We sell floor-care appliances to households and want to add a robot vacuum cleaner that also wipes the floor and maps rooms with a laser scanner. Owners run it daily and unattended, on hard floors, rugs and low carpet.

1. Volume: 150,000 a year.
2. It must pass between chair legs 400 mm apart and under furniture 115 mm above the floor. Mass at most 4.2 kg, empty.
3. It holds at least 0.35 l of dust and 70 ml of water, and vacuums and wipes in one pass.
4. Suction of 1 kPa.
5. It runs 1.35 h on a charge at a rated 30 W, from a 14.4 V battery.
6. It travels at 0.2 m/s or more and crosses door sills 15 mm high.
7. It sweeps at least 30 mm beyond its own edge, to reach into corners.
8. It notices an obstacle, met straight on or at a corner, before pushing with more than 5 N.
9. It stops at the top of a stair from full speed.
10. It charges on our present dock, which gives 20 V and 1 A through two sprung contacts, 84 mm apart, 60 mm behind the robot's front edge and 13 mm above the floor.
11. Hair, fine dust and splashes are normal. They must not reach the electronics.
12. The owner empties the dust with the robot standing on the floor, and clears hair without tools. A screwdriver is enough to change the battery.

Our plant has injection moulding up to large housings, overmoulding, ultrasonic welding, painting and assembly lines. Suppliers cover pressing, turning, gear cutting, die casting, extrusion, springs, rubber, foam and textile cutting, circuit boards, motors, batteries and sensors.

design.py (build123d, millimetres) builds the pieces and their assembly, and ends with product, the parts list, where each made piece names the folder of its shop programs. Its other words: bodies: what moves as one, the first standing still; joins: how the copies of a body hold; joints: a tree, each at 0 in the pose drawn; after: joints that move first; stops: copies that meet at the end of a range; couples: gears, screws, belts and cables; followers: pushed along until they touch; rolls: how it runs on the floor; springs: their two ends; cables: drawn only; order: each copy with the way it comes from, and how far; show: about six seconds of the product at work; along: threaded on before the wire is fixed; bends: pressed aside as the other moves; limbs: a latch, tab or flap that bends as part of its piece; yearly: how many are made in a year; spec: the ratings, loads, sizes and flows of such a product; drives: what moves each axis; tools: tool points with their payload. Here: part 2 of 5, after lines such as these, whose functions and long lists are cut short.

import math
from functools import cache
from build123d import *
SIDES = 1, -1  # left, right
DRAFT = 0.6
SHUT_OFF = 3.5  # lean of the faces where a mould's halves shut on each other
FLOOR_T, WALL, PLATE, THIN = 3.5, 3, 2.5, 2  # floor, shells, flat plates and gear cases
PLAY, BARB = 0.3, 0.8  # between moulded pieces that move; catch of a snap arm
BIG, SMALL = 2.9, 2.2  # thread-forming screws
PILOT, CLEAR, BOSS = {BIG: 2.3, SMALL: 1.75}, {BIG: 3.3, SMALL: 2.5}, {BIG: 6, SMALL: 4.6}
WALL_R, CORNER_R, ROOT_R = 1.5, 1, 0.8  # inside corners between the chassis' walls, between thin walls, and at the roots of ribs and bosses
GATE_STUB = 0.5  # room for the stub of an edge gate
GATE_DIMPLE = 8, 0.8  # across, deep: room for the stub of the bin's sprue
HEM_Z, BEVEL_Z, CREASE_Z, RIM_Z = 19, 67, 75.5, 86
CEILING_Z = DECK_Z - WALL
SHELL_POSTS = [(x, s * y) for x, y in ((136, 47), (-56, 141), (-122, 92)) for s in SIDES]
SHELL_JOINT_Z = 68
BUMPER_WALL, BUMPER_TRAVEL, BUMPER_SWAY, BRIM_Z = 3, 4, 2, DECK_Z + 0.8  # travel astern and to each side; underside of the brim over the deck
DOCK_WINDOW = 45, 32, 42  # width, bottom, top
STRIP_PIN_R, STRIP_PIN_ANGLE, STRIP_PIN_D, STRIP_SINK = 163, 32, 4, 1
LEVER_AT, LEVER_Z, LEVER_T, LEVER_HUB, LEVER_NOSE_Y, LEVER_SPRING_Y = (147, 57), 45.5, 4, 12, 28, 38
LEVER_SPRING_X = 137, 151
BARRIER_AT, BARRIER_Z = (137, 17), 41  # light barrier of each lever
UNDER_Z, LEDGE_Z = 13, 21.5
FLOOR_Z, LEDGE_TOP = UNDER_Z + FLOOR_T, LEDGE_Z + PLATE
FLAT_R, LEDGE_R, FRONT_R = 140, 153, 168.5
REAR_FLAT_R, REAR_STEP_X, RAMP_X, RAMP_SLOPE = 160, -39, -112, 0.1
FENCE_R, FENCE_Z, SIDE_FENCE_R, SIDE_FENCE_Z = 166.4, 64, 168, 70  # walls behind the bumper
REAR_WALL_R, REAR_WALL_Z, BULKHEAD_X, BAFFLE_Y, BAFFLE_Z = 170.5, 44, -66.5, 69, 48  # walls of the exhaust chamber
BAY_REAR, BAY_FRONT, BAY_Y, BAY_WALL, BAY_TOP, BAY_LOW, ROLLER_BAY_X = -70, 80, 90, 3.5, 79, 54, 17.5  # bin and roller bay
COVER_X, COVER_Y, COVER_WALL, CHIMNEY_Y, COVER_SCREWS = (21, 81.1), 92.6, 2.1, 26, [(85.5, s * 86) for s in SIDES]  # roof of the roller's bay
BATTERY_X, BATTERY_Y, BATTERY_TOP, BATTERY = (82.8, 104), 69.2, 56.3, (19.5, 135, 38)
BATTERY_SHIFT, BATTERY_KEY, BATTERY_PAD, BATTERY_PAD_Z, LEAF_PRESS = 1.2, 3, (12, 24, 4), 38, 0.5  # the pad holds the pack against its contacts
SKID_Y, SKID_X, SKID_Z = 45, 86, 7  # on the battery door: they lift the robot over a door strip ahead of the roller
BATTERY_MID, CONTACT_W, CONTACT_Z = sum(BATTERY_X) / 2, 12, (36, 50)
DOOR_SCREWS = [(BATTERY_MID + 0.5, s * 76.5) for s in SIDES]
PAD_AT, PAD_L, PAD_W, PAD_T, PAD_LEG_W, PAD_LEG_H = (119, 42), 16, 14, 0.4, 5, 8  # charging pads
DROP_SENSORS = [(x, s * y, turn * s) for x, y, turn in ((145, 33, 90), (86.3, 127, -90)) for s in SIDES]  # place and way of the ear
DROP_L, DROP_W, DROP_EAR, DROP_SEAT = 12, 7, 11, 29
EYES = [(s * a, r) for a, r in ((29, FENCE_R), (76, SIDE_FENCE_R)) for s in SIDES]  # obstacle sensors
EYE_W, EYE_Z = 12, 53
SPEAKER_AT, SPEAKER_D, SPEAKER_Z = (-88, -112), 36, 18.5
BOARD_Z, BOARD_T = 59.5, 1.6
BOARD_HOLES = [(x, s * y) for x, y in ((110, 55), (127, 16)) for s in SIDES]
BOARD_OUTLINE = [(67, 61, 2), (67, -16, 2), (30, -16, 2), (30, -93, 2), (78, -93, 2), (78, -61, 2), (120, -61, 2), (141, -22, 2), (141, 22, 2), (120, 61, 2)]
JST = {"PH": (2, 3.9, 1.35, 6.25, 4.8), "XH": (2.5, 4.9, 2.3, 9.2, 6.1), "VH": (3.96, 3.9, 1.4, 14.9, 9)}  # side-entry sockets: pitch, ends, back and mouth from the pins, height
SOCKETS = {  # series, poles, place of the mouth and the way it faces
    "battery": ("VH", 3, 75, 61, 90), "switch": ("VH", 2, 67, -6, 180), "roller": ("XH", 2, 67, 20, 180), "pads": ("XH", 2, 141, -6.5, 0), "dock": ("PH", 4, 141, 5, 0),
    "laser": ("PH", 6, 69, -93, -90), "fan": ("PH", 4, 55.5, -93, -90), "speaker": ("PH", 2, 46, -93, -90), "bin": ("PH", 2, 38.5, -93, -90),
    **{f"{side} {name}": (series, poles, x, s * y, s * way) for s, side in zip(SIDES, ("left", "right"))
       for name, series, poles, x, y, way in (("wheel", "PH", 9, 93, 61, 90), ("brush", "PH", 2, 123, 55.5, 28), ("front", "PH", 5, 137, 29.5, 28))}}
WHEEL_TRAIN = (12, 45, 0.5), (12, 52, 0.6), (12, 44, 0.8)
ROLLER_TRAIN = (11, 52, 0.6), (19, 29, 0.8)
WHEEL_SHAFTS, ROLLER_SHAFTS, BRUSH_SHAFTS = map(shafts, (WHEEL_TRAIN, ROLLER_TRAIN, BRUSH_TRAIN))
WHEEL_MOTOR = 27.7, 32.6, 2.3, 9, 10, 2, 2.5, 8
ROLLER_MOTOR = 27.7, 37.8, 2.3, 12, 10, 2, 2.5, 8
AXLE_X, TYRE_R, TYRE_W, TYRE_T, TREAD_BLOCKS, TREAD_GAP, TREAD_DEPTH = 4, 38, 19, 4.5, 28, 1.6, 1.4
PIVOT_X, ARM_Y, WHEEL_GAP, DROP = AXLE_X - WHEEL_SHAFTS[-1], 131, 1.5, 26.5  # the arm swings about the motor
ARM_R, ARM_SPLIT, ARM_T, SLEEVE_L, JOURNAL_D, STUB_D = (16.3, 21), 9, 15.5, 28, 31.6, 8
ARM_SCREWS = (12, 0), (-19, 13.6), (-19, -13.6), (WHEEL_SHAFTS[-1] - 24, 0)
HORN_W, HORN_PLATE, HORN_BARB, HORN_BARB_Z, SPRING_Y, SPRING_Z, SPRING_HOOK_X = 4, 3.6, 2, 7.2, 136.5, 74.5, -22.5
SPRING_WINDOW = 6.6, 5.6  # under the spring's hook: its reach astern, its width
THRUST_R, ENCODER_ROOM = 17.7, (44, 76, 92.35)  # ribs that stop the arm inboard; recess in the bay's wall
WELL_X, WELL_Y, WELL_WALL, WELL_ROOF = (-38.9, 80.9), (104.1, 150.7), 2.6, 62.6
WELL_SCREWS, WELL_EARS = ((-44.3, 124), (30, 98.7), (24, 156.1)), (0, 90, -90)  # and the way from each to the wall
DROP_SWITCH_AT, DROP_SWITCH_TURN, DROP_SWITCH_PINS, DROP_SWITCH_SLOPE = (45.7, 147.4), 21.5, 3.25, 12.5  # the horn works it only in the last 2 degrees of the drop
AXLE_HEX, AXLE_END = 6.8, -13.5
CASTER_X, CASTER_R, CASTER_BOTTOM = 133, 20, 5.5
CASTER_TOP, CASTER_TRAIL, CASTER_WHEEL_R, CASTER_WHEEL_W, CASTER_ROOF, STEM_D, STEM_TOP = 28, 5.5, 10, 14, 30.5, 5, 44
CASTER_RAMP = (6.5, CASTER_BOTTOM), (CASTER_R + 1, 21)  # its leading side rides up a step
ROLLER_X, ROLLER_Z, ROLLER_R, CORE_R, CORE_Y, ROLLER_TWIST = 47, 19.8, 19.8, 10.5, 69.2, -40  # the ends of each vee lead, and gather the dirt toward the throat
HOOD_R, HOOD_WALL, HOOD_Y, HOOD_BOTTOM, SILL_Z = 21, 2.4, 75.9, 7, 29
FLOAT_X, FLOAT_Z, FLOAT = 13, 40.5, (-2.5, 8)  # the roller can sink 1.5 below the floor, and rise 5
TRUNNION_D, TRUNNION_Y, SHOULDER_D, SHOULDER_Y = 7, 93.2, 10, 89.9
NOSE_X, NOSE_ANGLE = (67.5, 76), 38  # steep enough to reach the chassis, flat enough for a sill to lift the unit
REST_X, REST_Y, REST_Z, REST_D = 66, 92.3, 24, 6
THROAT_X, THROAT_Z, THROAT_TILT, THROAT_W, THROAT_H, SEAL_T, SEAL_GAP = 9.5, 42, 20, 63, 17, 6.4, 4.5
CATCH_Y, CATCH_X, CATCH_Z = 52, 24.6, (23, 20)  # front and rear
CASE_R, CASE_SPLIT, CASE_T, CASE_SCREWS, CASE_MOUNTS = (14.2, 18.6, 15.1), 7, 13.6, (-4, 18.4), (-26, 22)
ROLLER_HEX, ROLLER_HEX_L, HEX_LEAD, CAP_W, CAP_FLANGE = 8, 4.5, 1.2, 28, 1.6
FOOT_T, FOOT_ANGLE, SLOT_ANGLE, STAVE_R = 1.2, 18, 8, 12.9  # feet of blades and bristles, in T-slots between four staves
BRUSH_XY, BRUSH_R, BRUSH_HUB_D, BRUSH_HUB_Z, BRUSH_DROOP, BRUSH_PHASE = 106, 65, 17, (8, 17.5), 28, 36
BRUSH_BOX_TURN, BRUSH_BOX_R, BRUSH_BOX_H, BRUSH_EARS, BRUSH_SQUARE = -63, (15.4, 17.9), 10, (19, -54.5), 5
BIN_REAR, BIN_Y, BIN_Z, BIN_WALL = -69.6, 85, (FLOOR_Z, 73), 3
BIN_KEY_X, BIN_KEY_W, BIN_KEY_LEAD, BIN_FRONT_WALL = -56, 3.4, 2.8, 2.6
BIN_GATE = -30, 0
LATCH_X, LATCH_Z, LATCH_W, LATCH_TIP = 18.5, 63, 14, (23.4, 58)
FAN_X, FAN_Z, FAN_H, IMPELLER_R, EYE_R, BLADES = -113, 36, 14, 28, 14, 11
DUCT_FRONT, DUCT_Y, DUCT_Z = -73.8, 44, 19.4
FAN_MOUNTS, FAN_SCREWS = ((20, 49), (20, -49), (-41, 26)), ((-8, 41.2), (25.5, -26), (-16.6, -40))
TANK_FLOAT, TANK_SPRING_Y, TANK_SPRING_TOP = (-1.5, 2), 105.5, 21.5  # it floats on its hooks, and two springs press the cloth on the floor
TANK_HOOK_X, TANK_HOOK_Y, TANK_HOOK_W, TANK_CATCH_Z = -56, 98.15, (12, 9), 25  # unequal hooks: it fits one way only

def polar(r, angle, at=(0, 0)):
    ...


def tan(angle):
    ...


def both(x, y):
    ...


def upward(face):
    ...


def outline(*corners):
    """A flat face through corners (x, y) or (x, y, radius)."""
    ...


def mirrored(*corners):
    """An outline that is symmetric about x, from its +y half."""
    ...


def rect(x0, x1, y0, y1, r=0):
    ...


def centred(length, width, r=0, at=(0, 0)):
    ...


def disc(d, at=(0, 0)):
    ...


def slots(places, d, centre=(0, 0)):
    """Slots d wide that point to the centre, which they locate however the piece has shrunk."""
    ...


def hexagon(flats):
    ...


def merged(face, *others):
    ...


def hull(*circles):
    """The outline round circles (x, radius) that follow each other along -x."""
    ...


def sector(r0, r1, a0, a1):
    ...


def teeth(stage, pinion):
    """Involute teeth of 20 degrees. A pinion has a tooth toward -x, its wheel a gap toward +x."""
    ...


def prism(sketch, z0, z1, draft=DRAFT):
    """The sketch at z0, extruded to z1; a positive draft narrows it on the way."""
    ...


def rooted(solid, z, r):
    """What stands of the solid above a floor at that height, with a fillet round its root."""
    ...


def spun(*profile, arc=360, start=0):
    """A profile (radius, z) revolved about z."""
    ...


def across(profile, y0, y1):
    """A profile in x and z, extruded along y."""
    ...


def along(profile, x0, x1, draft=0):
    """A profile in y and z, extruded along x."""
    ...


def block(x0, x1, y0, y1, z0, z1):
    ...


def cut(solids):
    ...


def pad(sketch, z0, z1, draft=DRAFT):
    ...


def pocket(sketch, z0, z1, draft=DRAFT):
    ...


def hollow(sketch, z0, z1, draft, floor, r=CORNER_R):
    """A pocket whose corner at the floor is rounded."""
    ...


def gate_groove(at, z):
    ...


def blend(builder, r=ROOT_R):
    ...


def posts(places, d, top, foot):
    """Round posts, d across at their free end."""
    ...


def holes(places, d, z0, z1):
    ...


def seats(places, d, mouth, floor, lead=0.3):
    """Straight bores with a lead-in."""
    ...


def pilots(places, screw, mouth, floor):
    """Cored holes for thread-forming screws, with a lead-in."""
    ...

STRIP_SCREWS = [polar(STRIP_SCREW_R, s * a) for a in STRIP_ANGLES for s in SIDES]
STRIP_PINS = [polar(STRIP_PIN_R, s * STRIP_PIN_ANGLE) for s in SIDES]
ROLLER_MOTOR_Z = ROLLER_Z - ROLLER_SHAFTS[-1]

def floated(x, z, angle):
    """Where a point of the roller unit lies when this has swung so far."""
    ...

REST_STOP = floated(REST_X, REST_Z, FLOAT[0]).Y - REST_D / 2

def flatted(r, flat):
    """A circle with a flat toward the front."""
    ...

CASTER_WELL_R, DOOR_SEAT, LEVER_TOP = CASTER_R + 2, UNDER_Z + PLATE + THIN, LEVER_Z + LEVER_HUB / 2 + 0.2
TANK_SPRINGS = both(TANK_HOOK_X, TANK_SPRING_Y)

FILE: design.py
BRUSH_BOXES = [Pos(*polar(-BRUSH_SHAFTS[-1], s * BRUSH_BOX_TURN, (BRUSH_XY, s * BRUSH_XY)), LEDGE_TOP) * Rot(0, 0, s * BRUSH_BOX_TURN) for s in SIDES]
BRUSH_BOX_SCREWS = [tuple((box * Pos(x, 0)).position)[:2] for box in BRUSH_BOXES for x in BRUSH_EARS]
DROP_SCREWS = [polar(DROP_EAR, turn, (x, y)) for x, y, turn in DROP_SENSORS]
WELL_PLACES = [(x, s * y) for s in SIDES for x, y in WELL_SCREWS]
FAN_POSTS = [(FAN_X + x, y) for x, y in FAN_MOUNTS]


def ramp(lift=0):
    """What lies under the rear's rising floor."""
    return across(outline((RAMP_X + 20, UNDER_Z + lift - 20 * RAMP_SLOPE), (RAMP_X - 80, UNDER_Z + lift + 80 * RAMP_SLOPE), (RAMP_X - 80, 0), (RAMP_X + 20, 0)), -200, 200)


def behind(x):
    return across(outline((x - 2, 0), (x, LEDGE_Z), (x, 95), (-200, 95), (-200, 0)), -200, 200)


def well_outline(inset=0, s=1):
    (x0, x1), (y0, y1) = WELL_X, WELL_Y
    return outline((x0 + inset, s * (y0 + inset), 4 - inset), (x1 - inset, s * (y0 + inset), 4 - inset), (x1 - inset, s * (y1 - inset), 9 - inset), (x0 + inset, s * (y1 - inset), 4 - inset))


def wheel_well(s):
    return prism(well_outline(WELL_WALL, s), TYRE_R, UNDER_Z - 1, -0.55)


BATTERY_END = BATTERY_SHIFT - BATTERY[1] / 2  # the end without contacts


def battery_bay():
    """With a rib in one corner that lets the pack in one way only."""
    (x0, x1), key = BATTERY_X, (BATTERY_X[1] - BATTERY_KEY, BATTERY_END + BATTERY_KEY)
    roof = BATTERY_TOP - WALL
    vault = across(outline((x0 - 2, 0), (x0 + 0.3, roof + 0.05, 2), (x1 - 0.3, roof + 0.05, 2), (x1 + 2, 0)), -BAY_Y, BAY_Y)  # rounds its long corners
    return prism(outline((x0, -BATTERY_Y, 1), (key[0], -BATTERY_Y, 1), (*key, 0.5), (x1, key[1], 1), (x1, BATTERY_Y, 1), (x0, BATTERY_Y, 1)), UNDER_Z - 1, roof, 0.55) & vault


def contact_relief():
    """Thins the bay's end wall, so that it leans where the slot for the battery's contacts opens through it."""
    plan = centred(CONTACT_W + 5, 6, 1.5, (BATTERY_MID, BATTERY_Y - 2.1))
    return prism(plan, CONTACT_Z[0], UNDER_Z - 1, -0.55).fuse(prism(plan, CONTACT_Z[0], BATTERY_TOP - WALL, SHUT_OFF))


def strip_window(x, y):
    """A pin of the bumper's strip sits in the vee at its front, and can leave it astern and to both sides; the wall above is notched clear of it."""
    half, apex = STRIP_PIN_D / 2 + BUMPER_SWAY, x + (STRIP_PIN_D / 2 + 0.02) * math.sqrt(2)
    return prism(Pos(0, y) * mirrored((x - BUMPER_TRAVEL - STRIP_PIN_D / 2 - 0.03, half, 1), (apex - half, half), (apex - 0.5, 0.5)), LEDGE_Z - 1, LEDGE_TOP + 1.5, 0)


def gasket_window():
    return prism(rect(BAY_REAR - BAY_WALL + 0.1, BAY_REAR, -DUCT_Y - 2, DUCT_Y + 2), FAN_Z + 2.5, UNDER_Z - 1, -SHUT_OFF)


def door_outline(grow=0):
    return merged(rect(BATTERY_X[0] + PLAY - grow, BATTERY_X[1] + 1 + grow, -BATTERY_Y - 1 - grow, BATTERY_Y + 1 + grow, 2 + grow),
                  *[Pos(*at) * Rot(0, 0, s * 90) * hull((0, 4.8 + grow), (-9, 4.8 + grow)) for s, at in zip(SIDES, DOOR_SCREWS)])


def screw_posts(places, screw, top, d=None):
    """Posts from the floor with a pilot; tall ones are cored from below."""
    posts(places, d or BOSS[screw] + 0.4, top, UNDER_Z)
    pilots(places, screw, top, top - (11 if screw == BIG else 6.5))


def walls(sketches, z0, z1, draft, r=WALL_R):
    """Walls, ribs or posts with a fillet where they stand on the floor."""
    add([rooted(prism(sketch, z0, z1, draft), FLOOR_Z, r) for sketch in sketches])


def fence(r, top, start, end):
    """A curved wall on the ledge, with a fillet on each side."""
    lean = (top - LEDGE_TOP) * tan(DRAFT)
    section = [[(face + way * 2.5, LEDGE_Z), (face + way * 2.5, LEDGE_TOP), (face + way * lean, LEDGE_TOP, CORNER_R), (face, top)][::way] for face, way in ((r, 1), (r - 2.2, -1))]
    return spun(*section[0], *section[1], arc=end - start + 2, start=start - 1) & prism(sector(r - 8, r + 6, start, end), top, LEDGE_Z, -DRAFT)


def make_chassis():
    with BuildPart() as chassis:
        # dished floor
        pad(disc(350), UNDER_Z - 1, LEDGE_TOP, 0)
        pad(sector(160, 174, 106, 254), LEDGE_TOP, REAR_WALL_Z)
        pad([sector(160, 174, s * 106, s * 123) for s in SIDES], LEDGE_TOP, SIDE_FENCE_Z)
        front = spun((0, FLOOR_Z), (FLAT_R - 0.7, FLOOR_Z), (LEDGE_R - 1.7, LEDGE_TOP), (LEDGE_R - 1.7, 30), (0, 30))
        rear = spun((0, FLOOR_Z), (REAR_FLAT_R - 0.7, FLOOR_Z), (REAR_WALL_R - 4.1, HEM_Z + 1.9, WALL_R), (REAR_WALL_R - 3.5, BAY_TOP), (0, BAY_TOP)) & behind(REAR_STEP_X - WALL)
        cut(front.fuse(rear) - ramp(FLOOR_T))
        posts(both(BRUSH_XY, BRUSH_XY), 40, LEDGE_TOP, UNDER_Z)
        # fences behind the bumper, with notches for the sensors
        add([fence(FENCE_R, FENCE_Z, *span) for span in ((-5, 5), (14.5, 36), (-36, -14.5))])
        add([fence(SIDE_FENCE_R - 0.6, SIDE_FENCE_Z, *span) for span in ((68, 102), (-102, -68))])
        pocket([Rot(0, 0, a) * centred(10, EYE_W + 0.1, at=(r, 0)) for a, r in EYES], EYE_Z, BAY_TOP, -DRAFT)
        pocket(centred(10, EYE_W + 0.1, at=(FENCE_R, 0)), DOCK_WINDOW[1], BAY_TOP, -DRAFT)
        # bin and roller bay, battery bay
        add(rooted(prism(rect(BAY_REAR - BAY_WALL, BAY_FRONT + BAY_WALL, -BAY_Y - BAY_WALL, BAY_Y + BAY_WALL, 4), UNDER_Z, BAY_TOP, 0.55), FLOOR_Z, WALL_R)
            - across(outline((1, BAY_TOP), (2, BAY_LOW), (100, BAY_LOW), (100, BAY_TOP)), -100, 100))
        pad(door_outline(2.3) & rect(BAY_FRONT + 1, 130, -90, 90), UNDER_Z, DOOR_SEAT, 0)
        walls([rect(BAY_FRONT + 1, BATTERY_X[1] + WALL, -BATTERY_Y - WALL, BATTERY_Y + WALL, 3)], UNDER_Z, BATTERY_TOP, DRAFT)
        posts(DOOR_SCREWS, 14, DOOR_SEAT + 2.3, UNDER_Z)
        posts(DOOR_SCREWS, BOSS[BIG], 27, UNDER_Z)
        pad([rect(BATTERY_X[0] + 1, BATTERY_X[0] + 3, s * 8, s * 48) for s in SIDES], BOARD_Z, BAY_LOW, -DRAFT)  # rests for the board
        screw_posts(COVER_SCREWS, BIG, BAY_LOW)
        # curbs of the wheel wells
        walls([well_outline(0, s) for s in SIDES], TYRE_R, UNDER_Z, -DRAFT)
        screw_posts(WELL_PLACES, BIG, TYRE_R)
        # caster well
        walls([disc(2 * (CASTER_WELL_R + WALL), (CASTER_X, 0))], CASTER_ROOF + FLOOR_T, UNDER_Z, -DRAFT)
        posts([(CASTER_X, 0)], STEM_D + 4.6, STEM_TOP, CASTER_ROOF)
        pad([centred(*size, at=(CASTER_X, 0)) for size in ((2 * CASTER_WELL_R, 2), (2, 2 * CASTER_WELL_R))], STEM_TOP - 1, CASTER_ROOF, -DRAFT)
        # posts and seats
        walls(slots(SHELL_POSTS, 10.4), SHELL_JOINT_Z, UNDER_Z, -DRAFT, CORNER_R)
        pad([rect(BATTERY_X[1] + 1, x - 1.5, y - 2.6, y + 2.6) for x, y in BOARD_HOLES[:2]], BATTERY_TOP, UNDER_Z, -DRAFT)
        screw_posts(BOARD_HOLES, BIG, BOARD_Z)
        screw_posts(BRUSH_BOX_SCREWS, BIG, LEDGE_TOP + BRUSH_BOX_H - THIN)
        posts(FAN_POSTS, 7.4, FAN_Z - 2, UNDER_Z)
        posts(FAN_POSTS, 4.9, FAN_Z + 3.6, FAN_Z - 2)
        pilots(FAN_POSTS, SMALL, FAN_Z + 3.6, FAN_Z - 7)
        posts(both(*LEVER_AT), 6.6, LEVER_Z - LEVER_HUB / 2 - 0.1, UNDER_Z)
        pad([disc(BOSS[SMALL], at) for at in both(*LEVER_AT)], LEVER_TOP, LEVER_Z - LEVER_HUB / 2 - 0.1, 0)
        pilots(both(*LEVER_AT), SMALL, LEVER_TOP, LEVER_TOP - 7)
        pad([centred(2, 8, at=at) for at in both(LEVER_SPRING_X[1] + 3, LEVER_NOSE_Y)], LEVER_Z - LEVER_T / 2 - 0.2, UNDER_Z, -DRAFT)  # the levers' arms slide on these
        for s in SIDES:
            x, y = LEVER_SPRING_X[0], s * LEVER_SPRING_Y
            pad([rect(x - 1.6, x, y - s * 4.4, y + s * 5), rect(x - 1, x + 2, y - s * 4.4, y - s * 3)], LEVER_Z + 4, UNDER_Z, -DRAFT)
        screw_posts(both(*BARRIER_AT), SMALL, BARRIER_Z)
        pad([centred(DROP_W + 3.4, DROP_L + 3.4, 1.5, (x, y)) for x, y, turn in DROP_SENSORS], DROP_SEAT, UNDER_Z, -DRAFT)
        posts(DROP_SCREWS, BOSS[SMALL], DROP_SEAT, UNDER_Z)
        pilots(DROP_SCREWS, SMALL, DROP_SEAT, DROP_SEAT - 5.6)
        posts([SPEAKER_AT], SPEAKER_D + 3.4, SPEAKER_Z + 3, UNDER_Z)
        seats([SPEAKER_AT], SPEAKER_D + 0.2, SPEAKER_Z + 3, SPEAKER_Z)
        holes([SPEAKER_AT], SPEAKER_D - 4.8, FLOOR_Z, SPEAKER_Z)
        pad([rect(TANK_HOOK_X - 7, TANK_HOOK_X + 7, s * (TANK_HOOK_Y + PLAY), s * (TANK_HOOK_Y + 2.2)) for s in SIDES], TANK_CATCH_Z, UNDER_Z, -DRAFT)
        pad([centred(11, 12, 2, (x, y - math.copysign(0.5, y))) for x, y in TANK_SPRINGS], TANK_SPRING_TOP + THIN, UNDER_Z, -DRAFT)
        # ribs
        pad([Rot(0, 0, s * a) * rect(r, REAR_WALL_R - 2.5, -0.9, 0.9) for a, r in ((136.5, 158), (148, 144), (176, 160)) for s in SIDES], REAR_WALL_Z - 4, UNDER_Z, -DRAFT)
        walls([rect(BULKHEAD_X - 1.1, BULKHEAD_X + 1.1, s * (BAY_Y + 1.5), s * 155) for s in SIDES], SIDE_FENCE_Z - 0.5, UNDER_Z, -DRAFT)
        pad([rect(-148, BAY_REAR - 1.5, s * BAFFLE_Y - 1.1, s * BAFFLE_Y + 1.1) for s in SIDES], BAFFLE_Z, UNDER_Z, -DRAFT)
        blend(chassis, CORNER_R)
        walls([rect(BATTERY_X[1] + 1, x, y - 1.1, y + 1.1) for x, y in SHELL_POSTS[:2]], BATTERY_TOP - 1, UNDER_Z, -DRAFT, ROOT_R)
        walls([rect(BATTERY_X[1] + 1, LEVER_SPRING_X[0] - 1, s * 34 - 1.1, s * 34 + 1.1) for s in SIDES] + [rect(115, 117.2, s * 18, s * 34) for s in SIDES], CASTER_ROOF + WALL, UNDER_Z, -DRAFT, ROOT_R)
        walls([rect(BULKHEAD_X, WELL_X[0] + 1.2, s * y - 1, s * y + 1) for y in (TANK_SPRING_Y + 2, 132) for s in SIDES]
            + [rect(x - 1, x + 1, s * (BAY_Y + 1.5), s * (WELL_Y[0] + 1.2)) for x in (-28, -8, 12) for s in SIDES]
            + [rect(x - 1, x + 1, s * (WELL_Y[1] - 1.2), s * (math.sqrt(SIDE_FENCE_R ** 2 - x * x) - 1.5)) for x in (-28, -8, 12, 40) for s in SIDES], TYRE_R - 1, UNDER_Z, -DRAFT, ROOT_R)
        # outer skin
        front = spun((0, UNDER_Z), (FLAT_R, UNDER_Z), (LEDGE_R, LEDGE_Z), (FRONT_R, LEDGE_Z), (FRONT_R - 0.1, LEDGE_TOP + 0.5), (FRONT_R - 0.1, 90), (0, 90))
        rear = spun((0, UNDER_Z), (REAR_FLAT_R, UNDER_Z), (REAR_WALL_R - 0.3, HEM_Z), (REAR_WALL_R, LEDGE_Z), (REAR_WALL_R - 2.4, 90), (0, 90)) & behind(REAR_STEP_X)
        add(front.fuse(rear) - ramp(), mode=Mode.INTERSECT)
        pocket([disc(35, at) for at in both(BRUSH_XY, BRUSH_XY)], LEDGE_Z, UNDER_Z - 1, -8)
        holes(both(BRUSH_XY, BRUSH_XY), 12.6, LEDGE_Z, LEDGE_TOP)
        holes([tuple((box * Pos(*BRUSH_PIN)).position)[:2] for box in BRUSH_BOXES], 4.3, LEDGE_TOP - 1.6, LEDGE_TOP)  # locate the gearboxes
        # openings of the bays and wells
        hollow(rect(BAY_REAR, BAY_FRONT, -BAY_Y, BAY_Y, 1.5), FLOOR_Z, BAY_TOP + 1, -0.55, FLOOR_Z)
        pocket(rect(ROLLER_BAY_X, BAY_FRONT, -BAY_Y, BAY_Y, 1.5), FLOOR_Z, BAY_TOP + 1, -0.55)
        pad([rect(x - 1, x + 1, s * (BIN_Y + 0.9), s * (BAY_Y + 1.5)) for x in (BIN_KEY_X - BIN_KEY_W / 2 - 1.3, BIN_KEY_X + BIN_KEY_W / 2 + 1.3) for s in SIDES], BIN_Z[1], FLOOR_Z, -DRAFT)  # guides of the bin
        pocket(rect(ROLLER_BAY_X, BAY_FRONT, -BAY_Y, BAY_Y, 1.5), FLOOR_Z, UNDER_Z - 1, 0.55)
        pocket(disc(GATE_DIMPLE[0], BIN_GATE), FLOOR_Z, FLOOR_Z - GATE_DIMPLE[1], 45)
        cut(gasket_window())
        for s in SIDES:
            cut(across(saddle(FLOAT_X, FLOAT_Z, TRUNNION_D + PLAY, BAY_TOP), s * (BAY_Y - 1), s * (BAY_Y + 4)))
            pocket(rect(*ENCODER_ROOM[:2], s * ENCODER_ROOM[2], s * (BAY_Y + 5)), REST_Z + 1, BAY_TOP, -0.55)
            cut(wheel_well(s))
            cut([across(disc(d + PLAY, (PIVOT_X, TYRE_R)), s * (y - 3), s * (y + 3)) for d, y in ((JOURNAL_D, WELL_Y[0]), (STUB_D, WELL_Y[1]))])
        cut(across(outline((REST_X - 4.4, REST_STOP), (REST_X + 5.6, REST_STOP), (REST_X + 6.2, BAY_TOP), (REST_X - 5, BAY_TOP)), -BAY_Y - 4, -BAY_Y + 1))
        cut(battery_bay())
        cut(contact_relief())
        pocket(door_outline(PLAY), UNDER_Z - 1, UNDER_Z + THIN, 0)
        pocket(centred(5, 2, 0.5, (DOOR_SCREWS[0][0], DOOR_SCREWS[0][1] + 4.2 + GATE_STUB)), UNDER_Z - 1, UNDER_Z + THIN - 0.3, 0)  # for the stub of the door's gate
        holes(DOOR_SCREWS, 10.2, UNDER_Z, DOOR_SEAT)
        pilots(DOOR_SCREWS, BIG, DOOR_SEAT, 25.8)
        pocket(centred(CONTACT_W + 0.1, 8, at=(BATTERY_MID, BATTERY_Y + 1)), CONTACT_Z[0], BATTERY_TOP + 1, -0.55)  # seat of the battery's contacts
        hollow(disc(2 * CASTER_WELL_R, (CASTER_X, 0)), CASTER_ROOF, UNDER_Z - 1, -DRAFT, CASTER_ROOF, WALL_R)
        pocket(disc(STEM_D + 0.15, (CASTER_X, 0)), STEM_TOP, CASTER_ROOF, -0.55)
        # screw wells and cores, from below
        pocket(slots(SHELL_POSTS, 6), SHELL_JOINT_Z - 3.5, UNDER_Z - 1, -DRAFT)
        pocket(slots(SHELL_POSTS, BOSS[BIG] + PLAY), SHELL_JOINT_Z - 1, SHELL_JOINT_Z, 0)
        pocket(slots(SHELL_POSTS, BOSS[BIG] + PLAY), SHELL_JOINT_Z - 0.3, SHELL_JOINT_Z, -45)
        pocket(slots(SHELL_POSTS, CLEAR[BIG]), SHELL_JOINT_Z - 3.5, SHELL_JOINT_Z, 0)
        pocket([disc(3, at) for at in BOARD_HOLES], BOARD_Z - 13, UNDER_Z - 1, -DRAFT)
        pocket([disc(3, at) for at in COVER_SCREWS], BAY_LOW - 13, UNDER_Z - 1, -DRAFT)
        pocket([disc(7, at) for at in TANK_SPRINGS], TANK_SPRING_TOP, UNDER_Z - 1, -DRAFT)
        pocket([disc(3, at) for at in WELL_PLACES + FAN_POSTS], TYRE_R - 12.5, UNDER_Z - 1, -DRAFT)
        pocket([disc(2.8, at) for at in both(*LEVER_AT)], LEVER_Z - LEVER_HUB / 2 - THIN, UNDER_Z - 1, -DRAFT)
        pocket([centred(DROP_W + 0.2, DROP_L + 0.2, 0, (x, y)) for x, y, turn in DROP_SENSORS], DROP_SEAT, UNDER_Z - 1, -DRAFT)
        # slots and holes in the floor
        reach = BOSS[SMALL] / 2 + BUMPER_SWAY
        pocket([rect(x - BUMPER_TRAVEL - BOSS[SMALL] / 2 - 0.8, x + 14, y - reach, y + reach, 2) for x, y in STRIP_SCREWS], LEDGE_Z - 1, LEDGE_TOP, 0)
        cut([strip_window(*at) for at in STRIP_PINS])
        pocket([centred(1.2, PAD_LEG_W + PLAY, 0, (x + s * (PAD_L - PAD_T) / 2, y)) for x, y in both(*PAD_AT) for s in SIDES], FLOOR_Z, UNDER_Z - 1, -0.55)
        pocket([rect(TANK_HOOK_X - w / 2 - 0.2, TANK_HOOK_X + w / 2 + 0.2, s * (TANK_HOOK_Y - 3), s * (TANK_HOOK_Y + 0.1)) for s, w in zip(SIDES, TANK_HOOK_W)], FLOOR_Z, UNDER_Z - 1, -0.55)
        holes([SPEAKER_AT] + [polar(r, a, SPEAKER_AT) for r, step in ((6, 60), (12, 30)) for a in range(0, 360, step)], 3, UNDER_Z - 1, FLOOR_Z)
    return chassis.part


def saddle(x, z, d, top):
    """A round-bottomed slot that is open upward."""
    lean = (top - z) * tan(DRAFT)
    return merged(disc(d, (x, z)), outline((x - d / 2, z), (x + d / 2, z), (x + d / 2 + lean, top), (x - d / 2 - lean, top)))


def chimney(inset=0):
    """The room of the roller's motor and gear case above the bay's roof."""
    x, y0, y1 = COVER_X[0] + inset, CHIMNEY_Y + inset, COVER_Y - inset
    return outline((x, y0), (65.5 - inset, y0, 4 - inset), (65.5 - inset, 70 + inset / 2), (71 - inset, 73.5 + inset / 2), (71 - inset, y1, 3 - inset), (x, y1))

def make_bay_cover():  # keeps what the floor and the bin throw up from the electronics
    (x0, x1), top, jog = COVER_X, BAY_LOW + THIN, (LATCH_TIP[0] + 1.4, LATCH_W / 2 + 6)

    def plan(shift, y=COVER_Y):
        return mirrored((x1, y), (x0 + shift, y), (x0 + shift, jog[1] + shift), (jog[0] + shift, jog[1] + shift))

    with BuildPart() as cover:
        pad(merged(plan(0), *[Pos(*at) * hull((0, 4), (-8, 4)) for at in COVER_SCREWS]), BAY_LOW, top, 0)
        partition = prism(rect(x0 - 5, x1 - 5, -COVER_Y - 5, COVER_Y + 5) - plan(COVER_WALL, COVER_Y + 6), top, CEILING_Z - 0.2)  # toward the bin
        add([rooted(wall, top, CORNER_R) & prism(plan(0), top, CEILING_Z) for wall in (partition, prism(chimney(), top, CEILING_Z - 1.4))])
        pocket(chimney(COVER_WALL), top, CEILING_Z - 1.4, -DRAFT)
        pocket(chimney(COVER_WALL), BAY_LOW, top, 0)
        pocket(centred(5, 6, at=(52.5, CHIMNEY_Y + 1)), 72, CEILING_Z, -DRAFT)  # for the motor's leads
        pad(rect(REST_X - 4.5, REST_X + 5.7, -BAY_Y - 0.4, -COVER_Y), BAY_LOW, floated(REST_X, REST_Z, FLOAT[1]).Y + REST_D / 2 + 0.8)  # tongue that closes the slot of the hood's peg
        pad([rect(x, x + 8, -BAY_Y - 2.4, -BAY_Y - 0.6) for x in (34, 50)], top, BOARD_Z)  # rests for the board
        holes(COVER_SCREWS, CLEAR[BIG], BAY_LOW, top)
    return cover.part


def make_battery_pad():
    with BuildPart() as foam:
        pad(centred(*BATTERY_PAD[:2], 1), 0, BATTERY_PAD[2], 0)
    return foam.part


def make_battery_door():
    with BuildPart() as door:
        pad(door_outline(), UNDER_Z, UNDER_Z + THIN, 0)
        posts(DOOR_SCREWS, 9.2, DOOR_SEAT, UNDER_Z + THIN)
        skid = outline((BATTERY_X[0] + 0.5, UNDER_Z), (SKID_X - 2, SKID_Z, 1), (SKID_X + 2, SKID_Z, 4), (BATTERY_X[1], UNDER_Z))
        add([across(skid, y - 2, y + 2) & prism(centred(40, 2, at=(x, y)), UNDER_Z, SKID_Z - 1, 1) for x, y in both(BATTERY_MID, SKID_Y)])
        holes(DOOR_SCREWS, 6.2, UNDER_Z, DOOR_SEAT - THIN)
        holes(DOOR_SCREWS, CLEAR[BIG], UNDER_Z, DOOR_SEAT)
    return door.part


def make_charging_pad():
    r, x = PAD_T, PAD_L / 2
    with BuildPart() as contact:
        add(across(outline((-x, 0, 2 * r), (x, 0, 2 * r), (x, PAD_LEG_H), (x - r, PAD_LEG_H), (x - r, r, r), (r - x, r, r), (r - x, PAD_LEG_H), (-x, PAD_LEG_H)), -PAD_LEG_W / 2, PAD_LEG_W / 2))
        pad(centred(PAD_L - 3, PAD_W, 1), 0, PAD_T, 0)
    return contact.part


def make_main_board():
    with BuildPart() as board:
        pad(outline(*BOARD_OUTLINE), 0, BOARD_T, 0)
        holes(BOARD_HOLES, CLEAR[BIG], 0, BOARD_T)
        pitch, mouth = JST["VH"][0], JST["VH"][3]
        holes([polar((k - (poles - 1) / 2) * pitch, way + 90, polar(-mouth, way, (x, y))) for series, poles, x, y, way in SOCKETS.values() if series == "VH" for k in range(poles)], 1.7, 0, BOARD_T)  # pins of the power sockets
    return board.part


# Caster


def caster_ramp():
    (x0, z0), (x1, z1) = CASTER_RAMP
    return across(outline((x0, z0), (x1, z1), (3 * CASTER_R, z1), (3 * CASTER_R, z0)), -3 * CASTER_R, 3 * CASTER_R)


def make_caster_fork():  # it leads with +x
    top = CASTER_TOP - THIN
    with BuildPart() as fork:
        pad(disc(2 * CASTER_R), CASTER_BOTTOM, CASTER_TOP, 1)
        fillet(fork.edges().group_by(Axis.Z)[-1], 3)
        cheeks = [rect(-CASTER_R, CASTER_R, s * (CASTER_WHEEL_W / 2 + 0.5), s * (CASTER_WHEEL_W / 2 + 2.3)) for s in SIDES]
        for room in disc(2 * (CASTER_R - THIN)).cut(*cheeks).faces():
            hollow(upward(room.fillet_2d(1.5, room.vertices().filter_by(lambda v: abs(v.Y) > 1))), CASTER_BOTTOM, top - 0.3, DRAFT, top - 0.3)
        posts([(0, 0)], STEM_D + 4.6, CASTER_ROOF - 0.1, top)
        posts([(0, 0)], STEM_D + 4.4, 2 * CASTER_WHEEL_R + 1, top)
        blend(fork)
        seats([(0, 0)], STEM_D - 0.05, CASTER_ROOF - 0.1, 2 * CASTER_WHEEL_R + 2.2)
        cut([across(disc(2.96, (-CASTER_TRAIL, CASTER_WHEEL_R)), -CASTER_R, CASTER_R), caster_ramp()])
    return fork.part


def make_caster_wheel():
    with BuildPart() as wheel:
        for s in SIDES:
            pad(disc(2 * CASTER_WHEEL_R), 0, s * CASTER_WHEEL_W / 2, 2)
            pocket(disc(2 * CASTER_WHEEL_R - 5) - disc(7), s * CASTER_WHEEL_W / 2, s * 1.1, 1)
        chamfer(wheel.edges().filter_by(lambda e: e.geom_type == GeomType.CIRCLE and CASTER_WHEEL_R - 1 < e.radius < CASTER_WHEEL_R - 0.1), 0.8)
        holes([(0, 0)], 3.2, -CASTER_WHEEL_W, CASTER_WHEEL_W)
    return wheel.part


STEM_PROFILE = [(0, 0), (STEM_D / 2 - 0.4, 0), (STEM_D / 2, 0.4), (STEM_D / 2, 21.7), (4, 21.7), (4, 23.1), (3.6, 23.5), (0, 23.5)]


def make_caster_stem():
    with BuildPart() as stem:
        add(spun(*STEM_PROFILE))
    return stem.part


# Wheel modules. An arm's origin is its motor's face, z points outboard, and the axle lies along -x.


def motor_screws(motor, at=(0, 0), turn=90):
    return [polar(s * motor[7], turn, at) for s in SIDES]


def motor_holes(motor, at, turn, face, back):
    seats([at], motor[4] + 0.1, face, back, 0.2)
    holes(motor_screws(motor, at, turn), motor[6] + 0.3, face, back)


def arm_outline(inset=0):
    return hull((0, ARM_R[0] - inset), (WHEEL_SHAFTS[-1], ARM_R[1] - inset))


ARM_PINS, ARM_AXLE = [(x, 0) for x in WHEEL_SHAFTS[1:3]], (WHEEL_SHAFTS[-1], 0)


def make_right_arm_case():
    with BuildPart() as case:
        pad(arm_outline(), 0, ARM_SPLIT)
        eye, half = SPRING_Z - TYRE_R, HORN_W / 2
        pad(rect(-half, half, 14, eye - 3.8), 0, ARM_SPLIT)  # horn for spring, stop and switch
        pad(rect(-half, half, eye - 5, eye + half + 0.6, 1), 0, HORN_PLATE, 0)
        pad(Pos(0, eye) * merged(disc(HORN_W - 0.1), centred(half, HORN_BARB, at=(half / 2, 0))), HORN_PLATE, ARM_SPLIT, 0)  # peg for the spring's eye, which is 5.4 inside
        pad(centred(2, HORN_BARB, at=(half + 0.1, eye)), HORN_BARB_Z, ARM_SPLIT, 0)  # the eye is hooked over this barb
        pad(outline((-half, 21.5), (-9, 14), (8, 14), (half, 21.5)), 0, THIN, 0)  # its gussets
        pad(hull((ARM_SCREWS[-1][0] + 4, 2.6), (ARM_SCREWS[-1][0], 2.6)), 0, ARM_SPLIT)
        hollow(arm_outline(THIN), ARM_SPLIT, THIN, DRAFT, THIN)
        posts(ARM_SCREWS[:-1], BOSS[SMALL] + 0.4, ARM_SPLIT, THIN)
        pilots(ARM_SCREWS, SMALL, ARM_SPLIT, THIN)
        # sleeve round the motor, which is the inner pivot
        add(spun((0, 0), (ARM_R[0], 0), (ARM_R[0] - 0.25, 4 - SLEEVE_L), (JOURNAL_D / 2, 4 - SLEEVE_L), (JOURNAL_D / 2 - 0.05, 0.4 - SLEEVE_L), (JOURNAL_D / 2 - 0.4, -SLEEVE_L), (0, -SLEEVE_L)))
        add(spun((ARM_R[0] - 1, 1), (ARM_R[0] + 1.2, 1), (ARM_R[0] + 1.2, 0), (ARM_R[0], 0, CORNER_R), (ARM_R[0] - 0.05, -1.2), (ARM_R[0] - 1, -1.2), arc=140, start=110))  # fillet at its root
        pad([Rot(0, 0, a) * rect(ARM_R[0] - 1.5, THRUST_R + 0.25, -1.2, 1.2) for a in range(45, 360, 90)], 0, 4 - SLEEVE_L)  # their ends bear on the well's wall
        hollow(disc(WHEEL_MOTOR[0] + 0.3), 0, -SLEEVE_L, -0.55, 0, ROOT_R)
        motor_holes(WHEEL_MOTOR, (0, 0), 90, 0, THIN)
        posts([ARM_AXLE], 20, -5, 0)
        blend(case, CORNER_R)
        seats([ARM_AXLE], 16.1, -5, 0)  # bearing 688
        holes([ARM_AXLE], 13, 0, THIN)
        posts(ARM_PINS[:1], 5, 4.3, THIN)
        seats(ARM_PINS[:1], 2.05, 4.3, 0.9, 0.2)
        posts(ARM_PINS[1:], 4.6, -THIN, 0)
        seats(ARM_PINS[1:], 2.05, THIN, -1.1, 0.2)
    return case.part


def make_right_arm_cover():
    inside = ARM_T - THIN
    with BuildPart() as cover:
        pad(arm_outline(0.1), ARM_SPLIT, ARM_T, 1)
        fillet(cover.edges().group_by(Axis.Z)[-1], 1.8)
        pad(hull((ARM_SCREWS[-1][0] + 4, 2.6), (ARM_SCREWS[-1][0], 2.6)), ARM_SPLIT, ARM_SPLIT + THIN, 0)
        hollow(arm_outline(THIN), ARM_SPLIT, inside, 1, inside, ROOT_R)
        gate_groove(ARM_PINS[1], inside)
        pad([disc(6.8, at) for at in ARM_SCREWS[:-1]], ARM_SPLIT, inside, -DRAFT)
        pocket([disc(4.5, at) for at in ARM_SCREWS[:-1]], ARM_SPLIT + THIN, ARM_T, -DRAFT)
        holes(ARM_SCREWS, CLEAR[SMALL], ARM_SPLIT, ARM_T)
        shoulder = WELL_Y[1] - WELL_WALL - ARM_Y - PLAY
        pad(disc(STUB_D + 3), ARM_T, shoulder, 0)  # outer pivot
        pad(disc(STUB_D), shoulder, WELL_Y[1] - ARM_Y, 0)
        pocket(disc(STUB_D - 3.6), WELL_Y[1] - ARM_Y, ARM_T, 1)
        pad([disc(5, at) for at in ARM_PINS] + [disc(10, ARM_AXLE)], ARM_T, ARM_T + 0.8, 0)
        seats(ARM_PINS, 2.05, inside, ARM_T - 0.4, 0.2)
        posts([(0, 0)], 3.6, WHEEL_MOTOR[3] + 0.4, inside)  # keeps the pinion on its flat
        posts([ARM_AXLE], 9.6, 11, inside)
        seats([ARM_AXLE], 6.2, 11, ARM_T - 0.6)
    return cover.part


def handed(make):
    with BuildPart() as twin:
        add(make())
        mirror(about=Plane.XZ, mode=Mode.REPLACE)
    return twin.part


def make_left_arm_case():
    return handed(make_right_arm_case)


def make_left_arm_cover():
    return handed(make_right_arm_cover)


ROLLER_PINION, BRUSH_PINION = (6.8, 11.3, 2.29), (2, 6, 1.984)  # faces, from the motor's face, and bore (the last is drilled 5/64 inch)
WHEEL_PINION, SHAFT_FLAT = (2.6, 9), 0.75  # faces; the flat's distance from the axis


def motor_pinion(train, z0, z1, bore):
    with BuildPart() as pinion:
        pad(teeth(train[0], True), z0, z1, 0)
        holes([(0, 0)], bore, z0, z1)
    return pinion.part


def make_wheel_pinion():  # pushed on to the flat of the motor's shaft
    with BuildPart() as pinion:
        pad(teeth(WHEEL_TRAIN[0], True), *WHEEL_PINION, 0)
        pocket(flatted(WHEEL_MOTOR[2] / 2 - 0.02, SHAFT_FLAT - 0.02), *WHEEL_PINION, 0)
    return pinion.part


def make_first_wheel_gear():
    with BuildPart() as gear:
        pad(teeth(WHEEL_TRAIN[0], False), 4.5, 8.3, 0)
        pad(teeth(WHEEL_TRAIN[1], True), 8.3, 13.3, 0)
        pocket(disc(18) - disc(6.4), 4.5, 6.2, 0)
        holes([(0, 0)], 2.15, 0, ARM_T)
    return gear.part


def make_second_wheel_gear():
    with BuildPart() as gear:
        pad(teeth(WHEEL_TRAIN[1], False), 9, 13.3, 0)
        pad(teeth(WHEEL_TRAIN[2], True), 2.2, 9, 0)
        pocket(disc(26) - disc(6.4), 13.3, 11.2, 0)
        holes([(0, 0)], 2.15, 0, ARM_T)
    return gear.part


def make_axle_gear():
    with BuildPart() as gear:
        pad(teeth(WHEEL_TRAIN[2], False), 2.5, 8.5, 0)
        pocket(disc(28) - disc(8), 8.5, 5.3, 1)
        pad(disc(10), 2.5, 0, 0)
        pad(disc(8.04), 0, -5, 0)  # seat of bearing 688
        pad(hexagon(AXLE_HEX), -5, AXLE_END, 0.55)
        pad(disc(6), 8.5, ARM_T - 1, 0.55)
        pocket(disc(2.8), ARM_T - 1, -1.5, 0.55)
        pilots([(0, 0)], BIG, AXLE_END, -3)
    return gear.part


def make_wheel():
    rim, face, back = TYRE_R - TYRE_T, -WHEEL_GAP, -WHEEL_GAP - TYRE_W
    with BuildPart() as wheel:
        add(spun((0, -5), (5.2, -5), (5.2, -5.6), (10.8, -5.6), (10.9, -2), (12.4, -2), (12.5, -5.6), (24.8, -5.6), (25.4, face), (rim, face), (rim - 0.2, back), (rim - 2.2, back), (rim - 2.4, face - 2.2),
                 (27.3, face - 2.2), (26.7, -7.8), (6, -7.8), (5.9, -16), (0, -16)))  # the ring at 11 shields the bearing
        pad([Rot(0, 0, a) * rect(5, rim - 1.5, -0.7, 0.7) for a in range(0, 360, 60)], -15, -6.5, -DRAFT)  # spokes
        cut(spun((12.5, -5.6), (24.8, -5.6), (25.4, face), (12.5, face)))
        add([Rot(0, 0, a) * prism(rect(26.5, rim - 1.5, -0.78, 0.78), -6.5, face - 1, -DRAFT) for a in range(0, 360, 60)])
        pocket(hexagon(AXLE_HEX + 0.1), -5, -14, 0.55)
        holes([(0, 0)], CLEAR[BIG], -16, -14)
    return wheel.part


def make_tyre():
    mid, rim = -WHEEL_GAP - TYRE_W / 2, TYRE_R - TYRE_T
    with BuildPart() as tyre:
        add(spun((rim, mid + TYRE_W / 2), (TYRE_R - 0.7, mid + TYRE_W / 2), (TYRE_R - 0.1, mid + TYRE_W / 2 - 0.6), (TYRE_R, mid), (TYRE_R - 0.1, mid - TYRE_W / 2 + 0.6), (TYRE_R - 0.7, mid - TYRE_W / 2), (rim - 0.2, mid - TYRE_W / 2)))
        for s in SIDES:  # two staggered rows of blocks
            groove = prism(rect(TYRE_R - TREAD_DEPTH, TYRE_R + 1, -TREAD_GAP / 2, TREAD_GAP / 2), mid, mid + s * TYRE_W, -DRAFT)
            cut([Rot(0, 0, (k + s / 4) * 360 / TREAD_BLOCKS) * groove for k in range(TREAD_BLOCKS)])
    return tyre.part


HORN_SLOT = PIVOT_X - (WELL_ROOF - TYRE_R) * tan(DROP) - HORN_W / 2 / math.cos(math.radians(DROP))  # its end stops the drop


def spring_hook_taper():
    """The spring's hook, and the steel under its barb, narrow toward the tip like the snap hooks."""
    return prism(rect(SPRING_HOOK_X - SPRING_WINDOW[0], SPRING_HOOK_X + 3, SPRING_Y - SPRING_WINDOW[1] / 2, SPRING_Y + SPRING_WINDOW[1] / 2), WELL_ROOF, 80, SHUT_OFF)


def make_left_wheel_housing():
    under = WELL_ROOF - WELL_WALL

    def hump(inset, r):
        arch = across(disc(2 * (TYRE_R + 1.2 + WELL_WALL - inset), (AXLE_X, TYRE_R)), 90, 150) & prism(rect(-50, 60, WELL_Y[0] + 1.5 + inset, ARM_Y + 1.9 - inset), under - 3, 90)
        return arch.fillet(r, arch.edges().filter_by(GeomType.ELLIPSE)) & block(-50, 60, 90, 150, under - 1, 90)

    with BuildPart() as housing:
        pad(well_outline(), TYRE_R, WELL_ROOF)
        add(hump(0, CORNER_R + WELL_WALL))
        pad([Pos(*at) * Rot(0, 0, turn) * mirrored((6.5, 4.4), (-3.8, 4.4, 2.5)) for at, turn in zip(WELL_SCREWS, WELL_EARS)], TYRE_R, TYRE_R + WALL, 0)
        hollow(well_outline(WELL_WALL), TYRE_R, under, DRAFT, under)
        cut(hump(WELL_WALL, CORNER_R))
        holes(WELL_SCREWS, CLEAR[BIG], TYRE_R, TYRE_R + WALL)
        cut([across(disc(d + PLAY, (PIVOT_X, TYRE_R)), y - 3, y + 3) for d, y in ((JOURNAL_D, WELL_Y[0]), (STUB_D, WELL_Y[1]))])
        pad(rect(AXLE_X - 4, AXLE_X + 4, ARM_Y - 0.4, ARM_Y + 3), under, TYRE_R + ARM_R[1], 0)  # upper stop of the arm
        pocket(rect(HORN_SLOT, PIVOT_X + HORN_W / 2 + 1.6, ARM_Y - 0.5, ARM_Y + ARM_SPLIT + 0.5), under, WELL_ROOF, 0)
        # hook for the spring, over its window
        x = SPRING_HOOK_X
        pocket(rect(x - SPRING_WINDOW[0], x - 2.8, SPRING_Y - SPRING_WINDOW[1] / 2, SPRING_Y + SPRING_WINDOW[1] / 2), under, WELL_ROOF, 0)
        add(across(outline((x - 2.8, WELL_ROOF), (x + 1.2, WELL_ROOF), (x, SPRING_Z), (x - 0.2, SPRING_Z + 3.5), (x - 5.4, SPRING_Z + 3.5), (x - 5.5, SPRING_Z + 1.5), (x - 3, SPRING_Z + 1.5)), 130, 145)
            & spring_hook_taper())
        pad([disc(1.9, polar(s * DROP_SWITCH_PINS, DROP_SWITCH_TURN, DROP_SWITCH_AT)) for s in SIDES], WELL_ROOF, WELL_ROOF + 5, 0)
    return housing.part


def make_right_wheel_housing():
    return handed(make_left_wheel_housing)


# Roller unit

THROAT = Plane((THROAT_X, 0, THROAT_Z), x_dir=(0, 1, 0), z_dir=(math.cos(math.radians(THROAT_TILT)), 0, -math.sin(math.radians(THROAT_TILT))))  # z runs from the mouth into the hood
HOOD_LUGS = [(ROLLER_X + s * CASE_MOUNTS[1], ROLLER_MOTOR_Z + CASE_MOUNTS[0]) for s in SIDES]
CHEEK = (ROLLER_X - HOOD_R - HOOD_WALL - 0.2, HOOD_BOTTOM), (ROLLER_BAY_X + 2.5, FLOOR_Z), (FLOAT_X - 6.4, FLOAT_Z - 2.5, 3)
FRAME_Z, LIP_X = HOOD_BOTTOM - PLATE, ROLLER_X - 19


def under_nose(lift=0):
    """What lies under the frame's sloping nose; lifted by its thickness, under the hood's front edge."""
    x0, x1 = NOSE_X[0] - 5, NOSE_X[1] + 5
    return across(outline(*[(x, FRAME_Z + lift + (x - NOSE_X[0]) * tan(NOSE_ANGLE)) for x in (x0, x1)], (x1, -5), (x0, -5)), -BAY_Y, BAY_Y)


def hood_body(r, y, foot=HOOD_BOTTOM):
    lean = (ROLLER_Z - foot) * tan(1)
    dome = disc(2 * r, (ROLLER_X, ROLLER_Z)) & rect(0, 90, ROLLER_Z, 60)
    return across(merged(dome.faces()[0], outline((ROLLER_X - r, ROLLER_Z), (ROLLER_X - r - lean, foot), (ROLLER_X + r + lean, foot), (ROLLER_X + r, ROLLER_Z))), -y, y)


def hood_room():
    room = hood_body(HOOD_R, HOOD_Y, HOOD_BOTTOM - 1) & prism(rect(0, 90, HOOD_WALL - HOOD_Y, HOOD_Y - HOOD_WALL), 50, HOOD_BOTTOM - 1, -0.55)
    return room.fillet(ROOT_R, room.edges().filter_by(lambda edge: abs((edge @ 0.5).Y) > CORE_Y and (edge @ 0.5).Z > HOOD_BOTTOM))


def hood_mouth():
    return prism(rect(ROLLER_X - HOOD_R + 1.2, ROLLER_X - 9.5, 1 - THROAT_W / 2, THROAT_W / 2 - 1, 1.5), ROLLER_Z + HOOD_R + WALL, ROLLER_Z, -0.55)


def hood_sill():
    """Takes the feather edge off the mouth's rear rim."""
    x, y = ROLLER_X - HOOD_R + 1.2, THROAT_W / 2 - 1
    return prism(rect(x - 4, x + 0.4, -y, y), SILL_Z, SILL_Z + 6, -SHUT_OFF)


def throat_bore():
    return prism(centred(THROAT_W, THROAT_H, 2), 0, 41) - THROAT.location.inverse() * hood_body(HOOD_R + HOOD_WALL, HOOD_Y)


def make_throat():  # z runs from its mouth to the hood
    with BuildPart() as throat:
        pad(centred(THROAT_W + 2 * PLATE, THROAT_H + 2 * PLATE, 4), 0, 41)
        pad(centred(THROAT_W + 16, THROAT_H + 12, 5), 0, THIN, 0)  # its ends stand 2 past the seal, for the gate
        pocket(centred(THROAT_W, THROAT_H, 2), 0, 41)
        cut(THROAT.location.inverse() * hood_body(HOOD_R + HOOD_WALL, HOOD_Y))
    return throat.part


def make_roller_hood():
    with BuildPart() as hood:
        add(hood_body(HOOD_R + HOOD_WALL, HOOD_Y))
        cheek = outline(*CHEEK, (FLOAT_X - 5.3, FLOAT_Z + 6.2, 4), (ROLLER_X, ROLLER_Z + HOOD_R + 1), (ROLLER_X, HOOD_BOTTOM))
        for s in SIDES:
            add(across(cheek, s * 70, s * HOOD_Y) & prism(rect(0, 90, s * (HOOD_Y - HOOD_WALL), s * 80), 50, HOOD_BOTTOM, -0.55))
            for d, y in (TRUNNION_D, TRUNNION_Y), (SHOULDER_D, SHOULDER_Y):  # the shoulders locate the unit between the bay's walls
                add(Plane.XZ.offset(-s * HOOD_Y).location * prism(disc(d, (FLOAT_X, FLOAT_Z)), -s * (y - HOOD_Y), 0, -0.55))
            for way, z in zip(SIDES, CATCH_Z):  # catches for the frame
                pad(rect(ROLLER_X + way * 20, ROLLER_X + way * (CATCH_X + (z - CATCH_Z[1]) * tan(DRAFT)), s * CATCH_Y - 5, s * CATCH_Y + 5), HOOD_BOTTOM, z)
        add(Plane.XZ.offset(HOOD_Y).location * prism(disc(REST_D, (REST_X, REST_Z)), REST_Y - HOOD_Y, -1, -0.55))  # peg that it hangs on off the floor
        add([prism(rect(x - 3, x + 3, HOOD_Y - 9, 80), z + 3, HOOD_BOTTOM, -DRAFT) & block(0, 90, 0, HOOD_Y, 0, 60) for x, z in HOOD_LUGS])
        cut(hood_room())
        cut(hood_mouth())
        cut(hood_sill())
        cut(under_nose(PLATE))
        cut([Plane.XZ.offset(-s * HOOD_Y).location * prism(disc(3, (FLOAT_X, FLOAT_Z)), -s * (TRUNNION_Y - HOOD_Y), 0, 0.55) for s in SIDES])
        cut([Plane.XZ.offset(-HOOD_Y).location * prism(disc(PILOT[BIG], at), 0, 8.2, 0.55) for at in HOOD_LUGS])
        cut(across(disc(23.3, (ROLLER_X, ROLLER_Z)), HOOD_Y - 4, HOOD_Y))
        cut(across(cap_outline(0.15).moved(Pos(ROLLER_X, ROLLER_Z)), -HOOD_Y, 4 - HOOD_Y))
    return hood.part


def cap_outline(grow=0):
    half, foot = CAP_W / 2 + grow, HOOD_BOTTOM - ROLLER_Z - grow
    return outline((-half - 0.4, foot), (half + 0.4, foot), (half, half, 10 + grow), (-half, half, 10 + grow))


def make_bearing_cap():  # z runs outward from the hood's end; with the frame off it slides out, and the roller leaves its hexagon
    with BuildPart() as cap:
        pad(cap_outline(1.2) & rect(-20, 20, HOOD_BOTTOM - ROLLER_Z, 20), 0, CAP_FLANGE, 0)
        pad(cap_outline(), 0, -2.2, 0)
        pad(disc(10), -2.2, -4.2, 0)
        seats([(0, 0)], 5.92, -4.2, -0.2)  # sintered bush 3 x 6 x 4
        holes([(0, 0)], 3.6, -0.2, CAP_FLANGE)
    return cap.part


def case_outline(inset=0):
    return hull(*[(x, r - inset) for x, r in zip(ROLLER_SHAFTS, CASE_R)])


def make_roller_gear_case():
    with BuildPart() as case:
        pad(case_outline(), 0, CASE_SPLIT)
        pad([Pos(CASE_MOUNTS[0], s * CASE_MOUNTS[1]) * Rot(0, 0, s * 90) * hull((0, 3.4), (-7, 3.4)) for s in SIDES], 0, THIN, 0)
        pad([Pos(CASE_SCREWS[0], s * CASE_SCREWS[1]) * Rot(0, 0, s * 90) * hull((0, 2.5), (-4, 2.5)) for s in SIDES], 0, CASE_SPLIT)
        hollow(case_outline(THIN), CASE_SPLIT, THIN, 0.55, THIN)
        pad(disc(23, (ROLLER_SHAFTS[2], 0)), 0, -4)
        seats([(ROLLER_SHAFTS[2], 0)], 19.1, THIN, -3)  # bearing 6800
        holes([(ROLLER_SHAFTS[2], 0)], 16.5, -4, 0)
        posts([(ROLLER_SHAFTS[1], 0)], 6.2, 5, THIN)
        seats([(ROLLER_SHAFTS[1], 0)], 3.05, 5, 0.8, 0.2)
        motor_holes(ROLLER_MOTOR, (0, 0), 90, 0, THIN)
        holes(both(*CASE_MOUNTS), CLEAR[BIG], 0, THIN)
        pilots(both(*CASE_SCREWS), SMALL, CASE_SPLIT, 1.5)
    return case.part


def make_roller_gear_cover():
    inside = CASE_T - THIN
    with BuildPart() as cover:
        pad(case_outline(0.1), CASE_SPLIT, CASE_T, 1)
        fillet(cover.edges().group_by(Axis.Z)[-1], 1.5)
        pad([Pos(CASE_SCREWS[0], s * CASE_SCREWS[1]) * Rot(0, 0, s * 90) * hull((0, 2.5), (-4, 2.5)) for s in SIDES], CASE_SPLIT, CASE_SPLIT + THIN, 0)
        hollow(case_outline(THIN), CASE_SPLIT, inside, DRAFT, inside, 0.5)  # clear of the stepped gear
        gate_groove((ROLLER_SHAFTS[1], 0), inside)
        holes(both(*CASE_SCREWS), CLEAR[SMALL], CASE_SPLIT, CASE_T)
        holes([(0, 0)], 4, inside, inside + 0.9)
        seats([(ROLLER_SHAFTS[1], 0)], 3.05, inside, CASE_T - 0.7, 0.2)
        seats([(ROLLER_SHAFTS[2], 0)], 5.2, inside, CASE_T, 0.2)
    return cover.part


def make_roller_pinion():
    return motor_pinion(ROLLER_TRAIN, *ROLLER_PINION)


def make_roller_step_gear():
    with BuildPart() as gear:
        pad(teeth(ROLLER_TRAIN[0], False), 7.8, 11.4, 0)
        pad(teeth(ROLLER_TRAIN[1], True), 2.2, 7.8, 0)
        pocket(disc(26) - disc(7), 11.4, 9.8, 0)
        pocket(disc(7.2), 2.2, 5.2, 1)
        holes([(0, 0)], 3.15, 0, CASE_T)
    return gear.part


ROLLER_HEX_TIP = CORE_Y + THIN - HOOD_Y - ROLLER_HEX_L


def make_roller_drive_gear():
    with BuildPart() as gear:
        pad(teeth(ROLLER_TRAIN[1], False), 2.4, 7.4, 0)
        pocket(disc(17) - disc(7.4), 7.4, 4.8, 0)
        pad(disc(12.5), 2.4, 2, 0)
        pad(disc(10.09), 2, -4.3, 0)  # seat of bearing 6800
        r, tip = ROLLER_HEX / math.sqrt(3), ROLLER_HEX_TIP
        add(prism(hexagon(ROLLER_HEX), -4.3, tip, 0.55) & spun((0, 0), (2 * r, 0), (2 * r, tip + HEX_LEAD + r), (r - HEX_LEAD, tip), (0, tip)))  # coned, to find the socket
        pad(disc(5), 7.4, CASE_T - 0.2, 0.55)
        pocket(disc(4.2), tip, 5.4, 1)
    return gear.part


def make_roller_core():  # along y
    with BuildPart() as core:
        add(Rot(90, 0, 0) * spun((0, -CORE_Y), (CORE_R, -CORE_Y), (CORE_R, CORE_Y), (0, CORE_Y)))
        cut([Rot(s * 90, 0, 0) * spun((0, 1), (7.35, 1), (8, CORE_Y - CORNER_R), (8 + CORNER_R, CORE_Y), (0, CORE_Y)) for s in SIDES])
    return core.part


def roller_end(end):
    pad(disc(27), 0, THIN, 0)
    pad(disc(15.94), 0, -8, 0.55)
    blend(end, CORNER_R)


def make_roller_drive_end():
    with BuildPart() as end:
        roller_end(end)
        hollow(hexagon(ROLLER_HEX + 0.25), THIN, -6.5, 0.55, -6.5)
        seats([(0, 0)], ROLLER_HEX, THIN, 0, HEX_LEAD)
    return end.part


def make_roller_idle_end():
    with BuildPart() as end:
        roller_end(end)
        pocket(disc(12) - disc(7), -8, 0, 1)
        seats([(0, 0)], 2.96, THIN, -6.5, 0.2)
    return end.part


def vee(section, length=CORE_Y):
    """The section twisted one way from the middle to each end, along z."""
    half = Solid.extrude_linear_with_rotation(Rot(0, 0, -ROLLER_TWIST / 2) * section, (0, 0, 0), (0, 0, length), ROLLER_TWIST)
    return half.fuse(half.mirror(Plane.XY))


def strip_foot():
    return sector(CORE_R, CORE_R + FOOT_T, -FOOT_ANGLE, FOOT_ANGLE)


def make_roller_stave():  # four of them, cemented on the core, form its T-slots, which one mould can't draw in a vee
    body, lips = 45 - FOOT_ANGLE - 0.5, 45 - SLOT_ANGLE
    with BuildPart() as stave:
        add(vee(merged(sector(CORE_R, STAVE_R, -body, body), sector(CORE_R + FOOT_T + 0.05, STAVE_R, -lips, lips)), CORE_Y - 0.3))
        pocket(sector(CORE_R - 1, CORE_R + GATE_STUB + 0.1, -60, 60), -2.5, 2.5, 0)  # for the stub of the core's gate
    return stave.part


def make_roller_blade():
    with BuildPart() as blade:
        add(vee(merged(strip_foot(), outline((CORE_R + 0.5, -1.1), (ROLLER_R - 0.3, -0.6), (ROLLER_R - 0.3, 0.6), (CORE_R + 0.5, 1.1))), CORE_Y - 0.3))
    return blade.part


def make_bristle_row():
    count, length = 13, CORE_Y - 0.3
    with BuildPart() as row:
        add(vee(strip_foot(), length))
        tuft = along(disc(2.6), CORE_R + 0.5, ROLLER_R, -4)
        add([Pos(0, 0, s * (k + 0.5) * length / count) * Rot(0, 0, ROLLER_TWIST * ((k + 0.5) / count - 0.5)) * tuft for k in range(count) for s in SIDES])
    return row.part
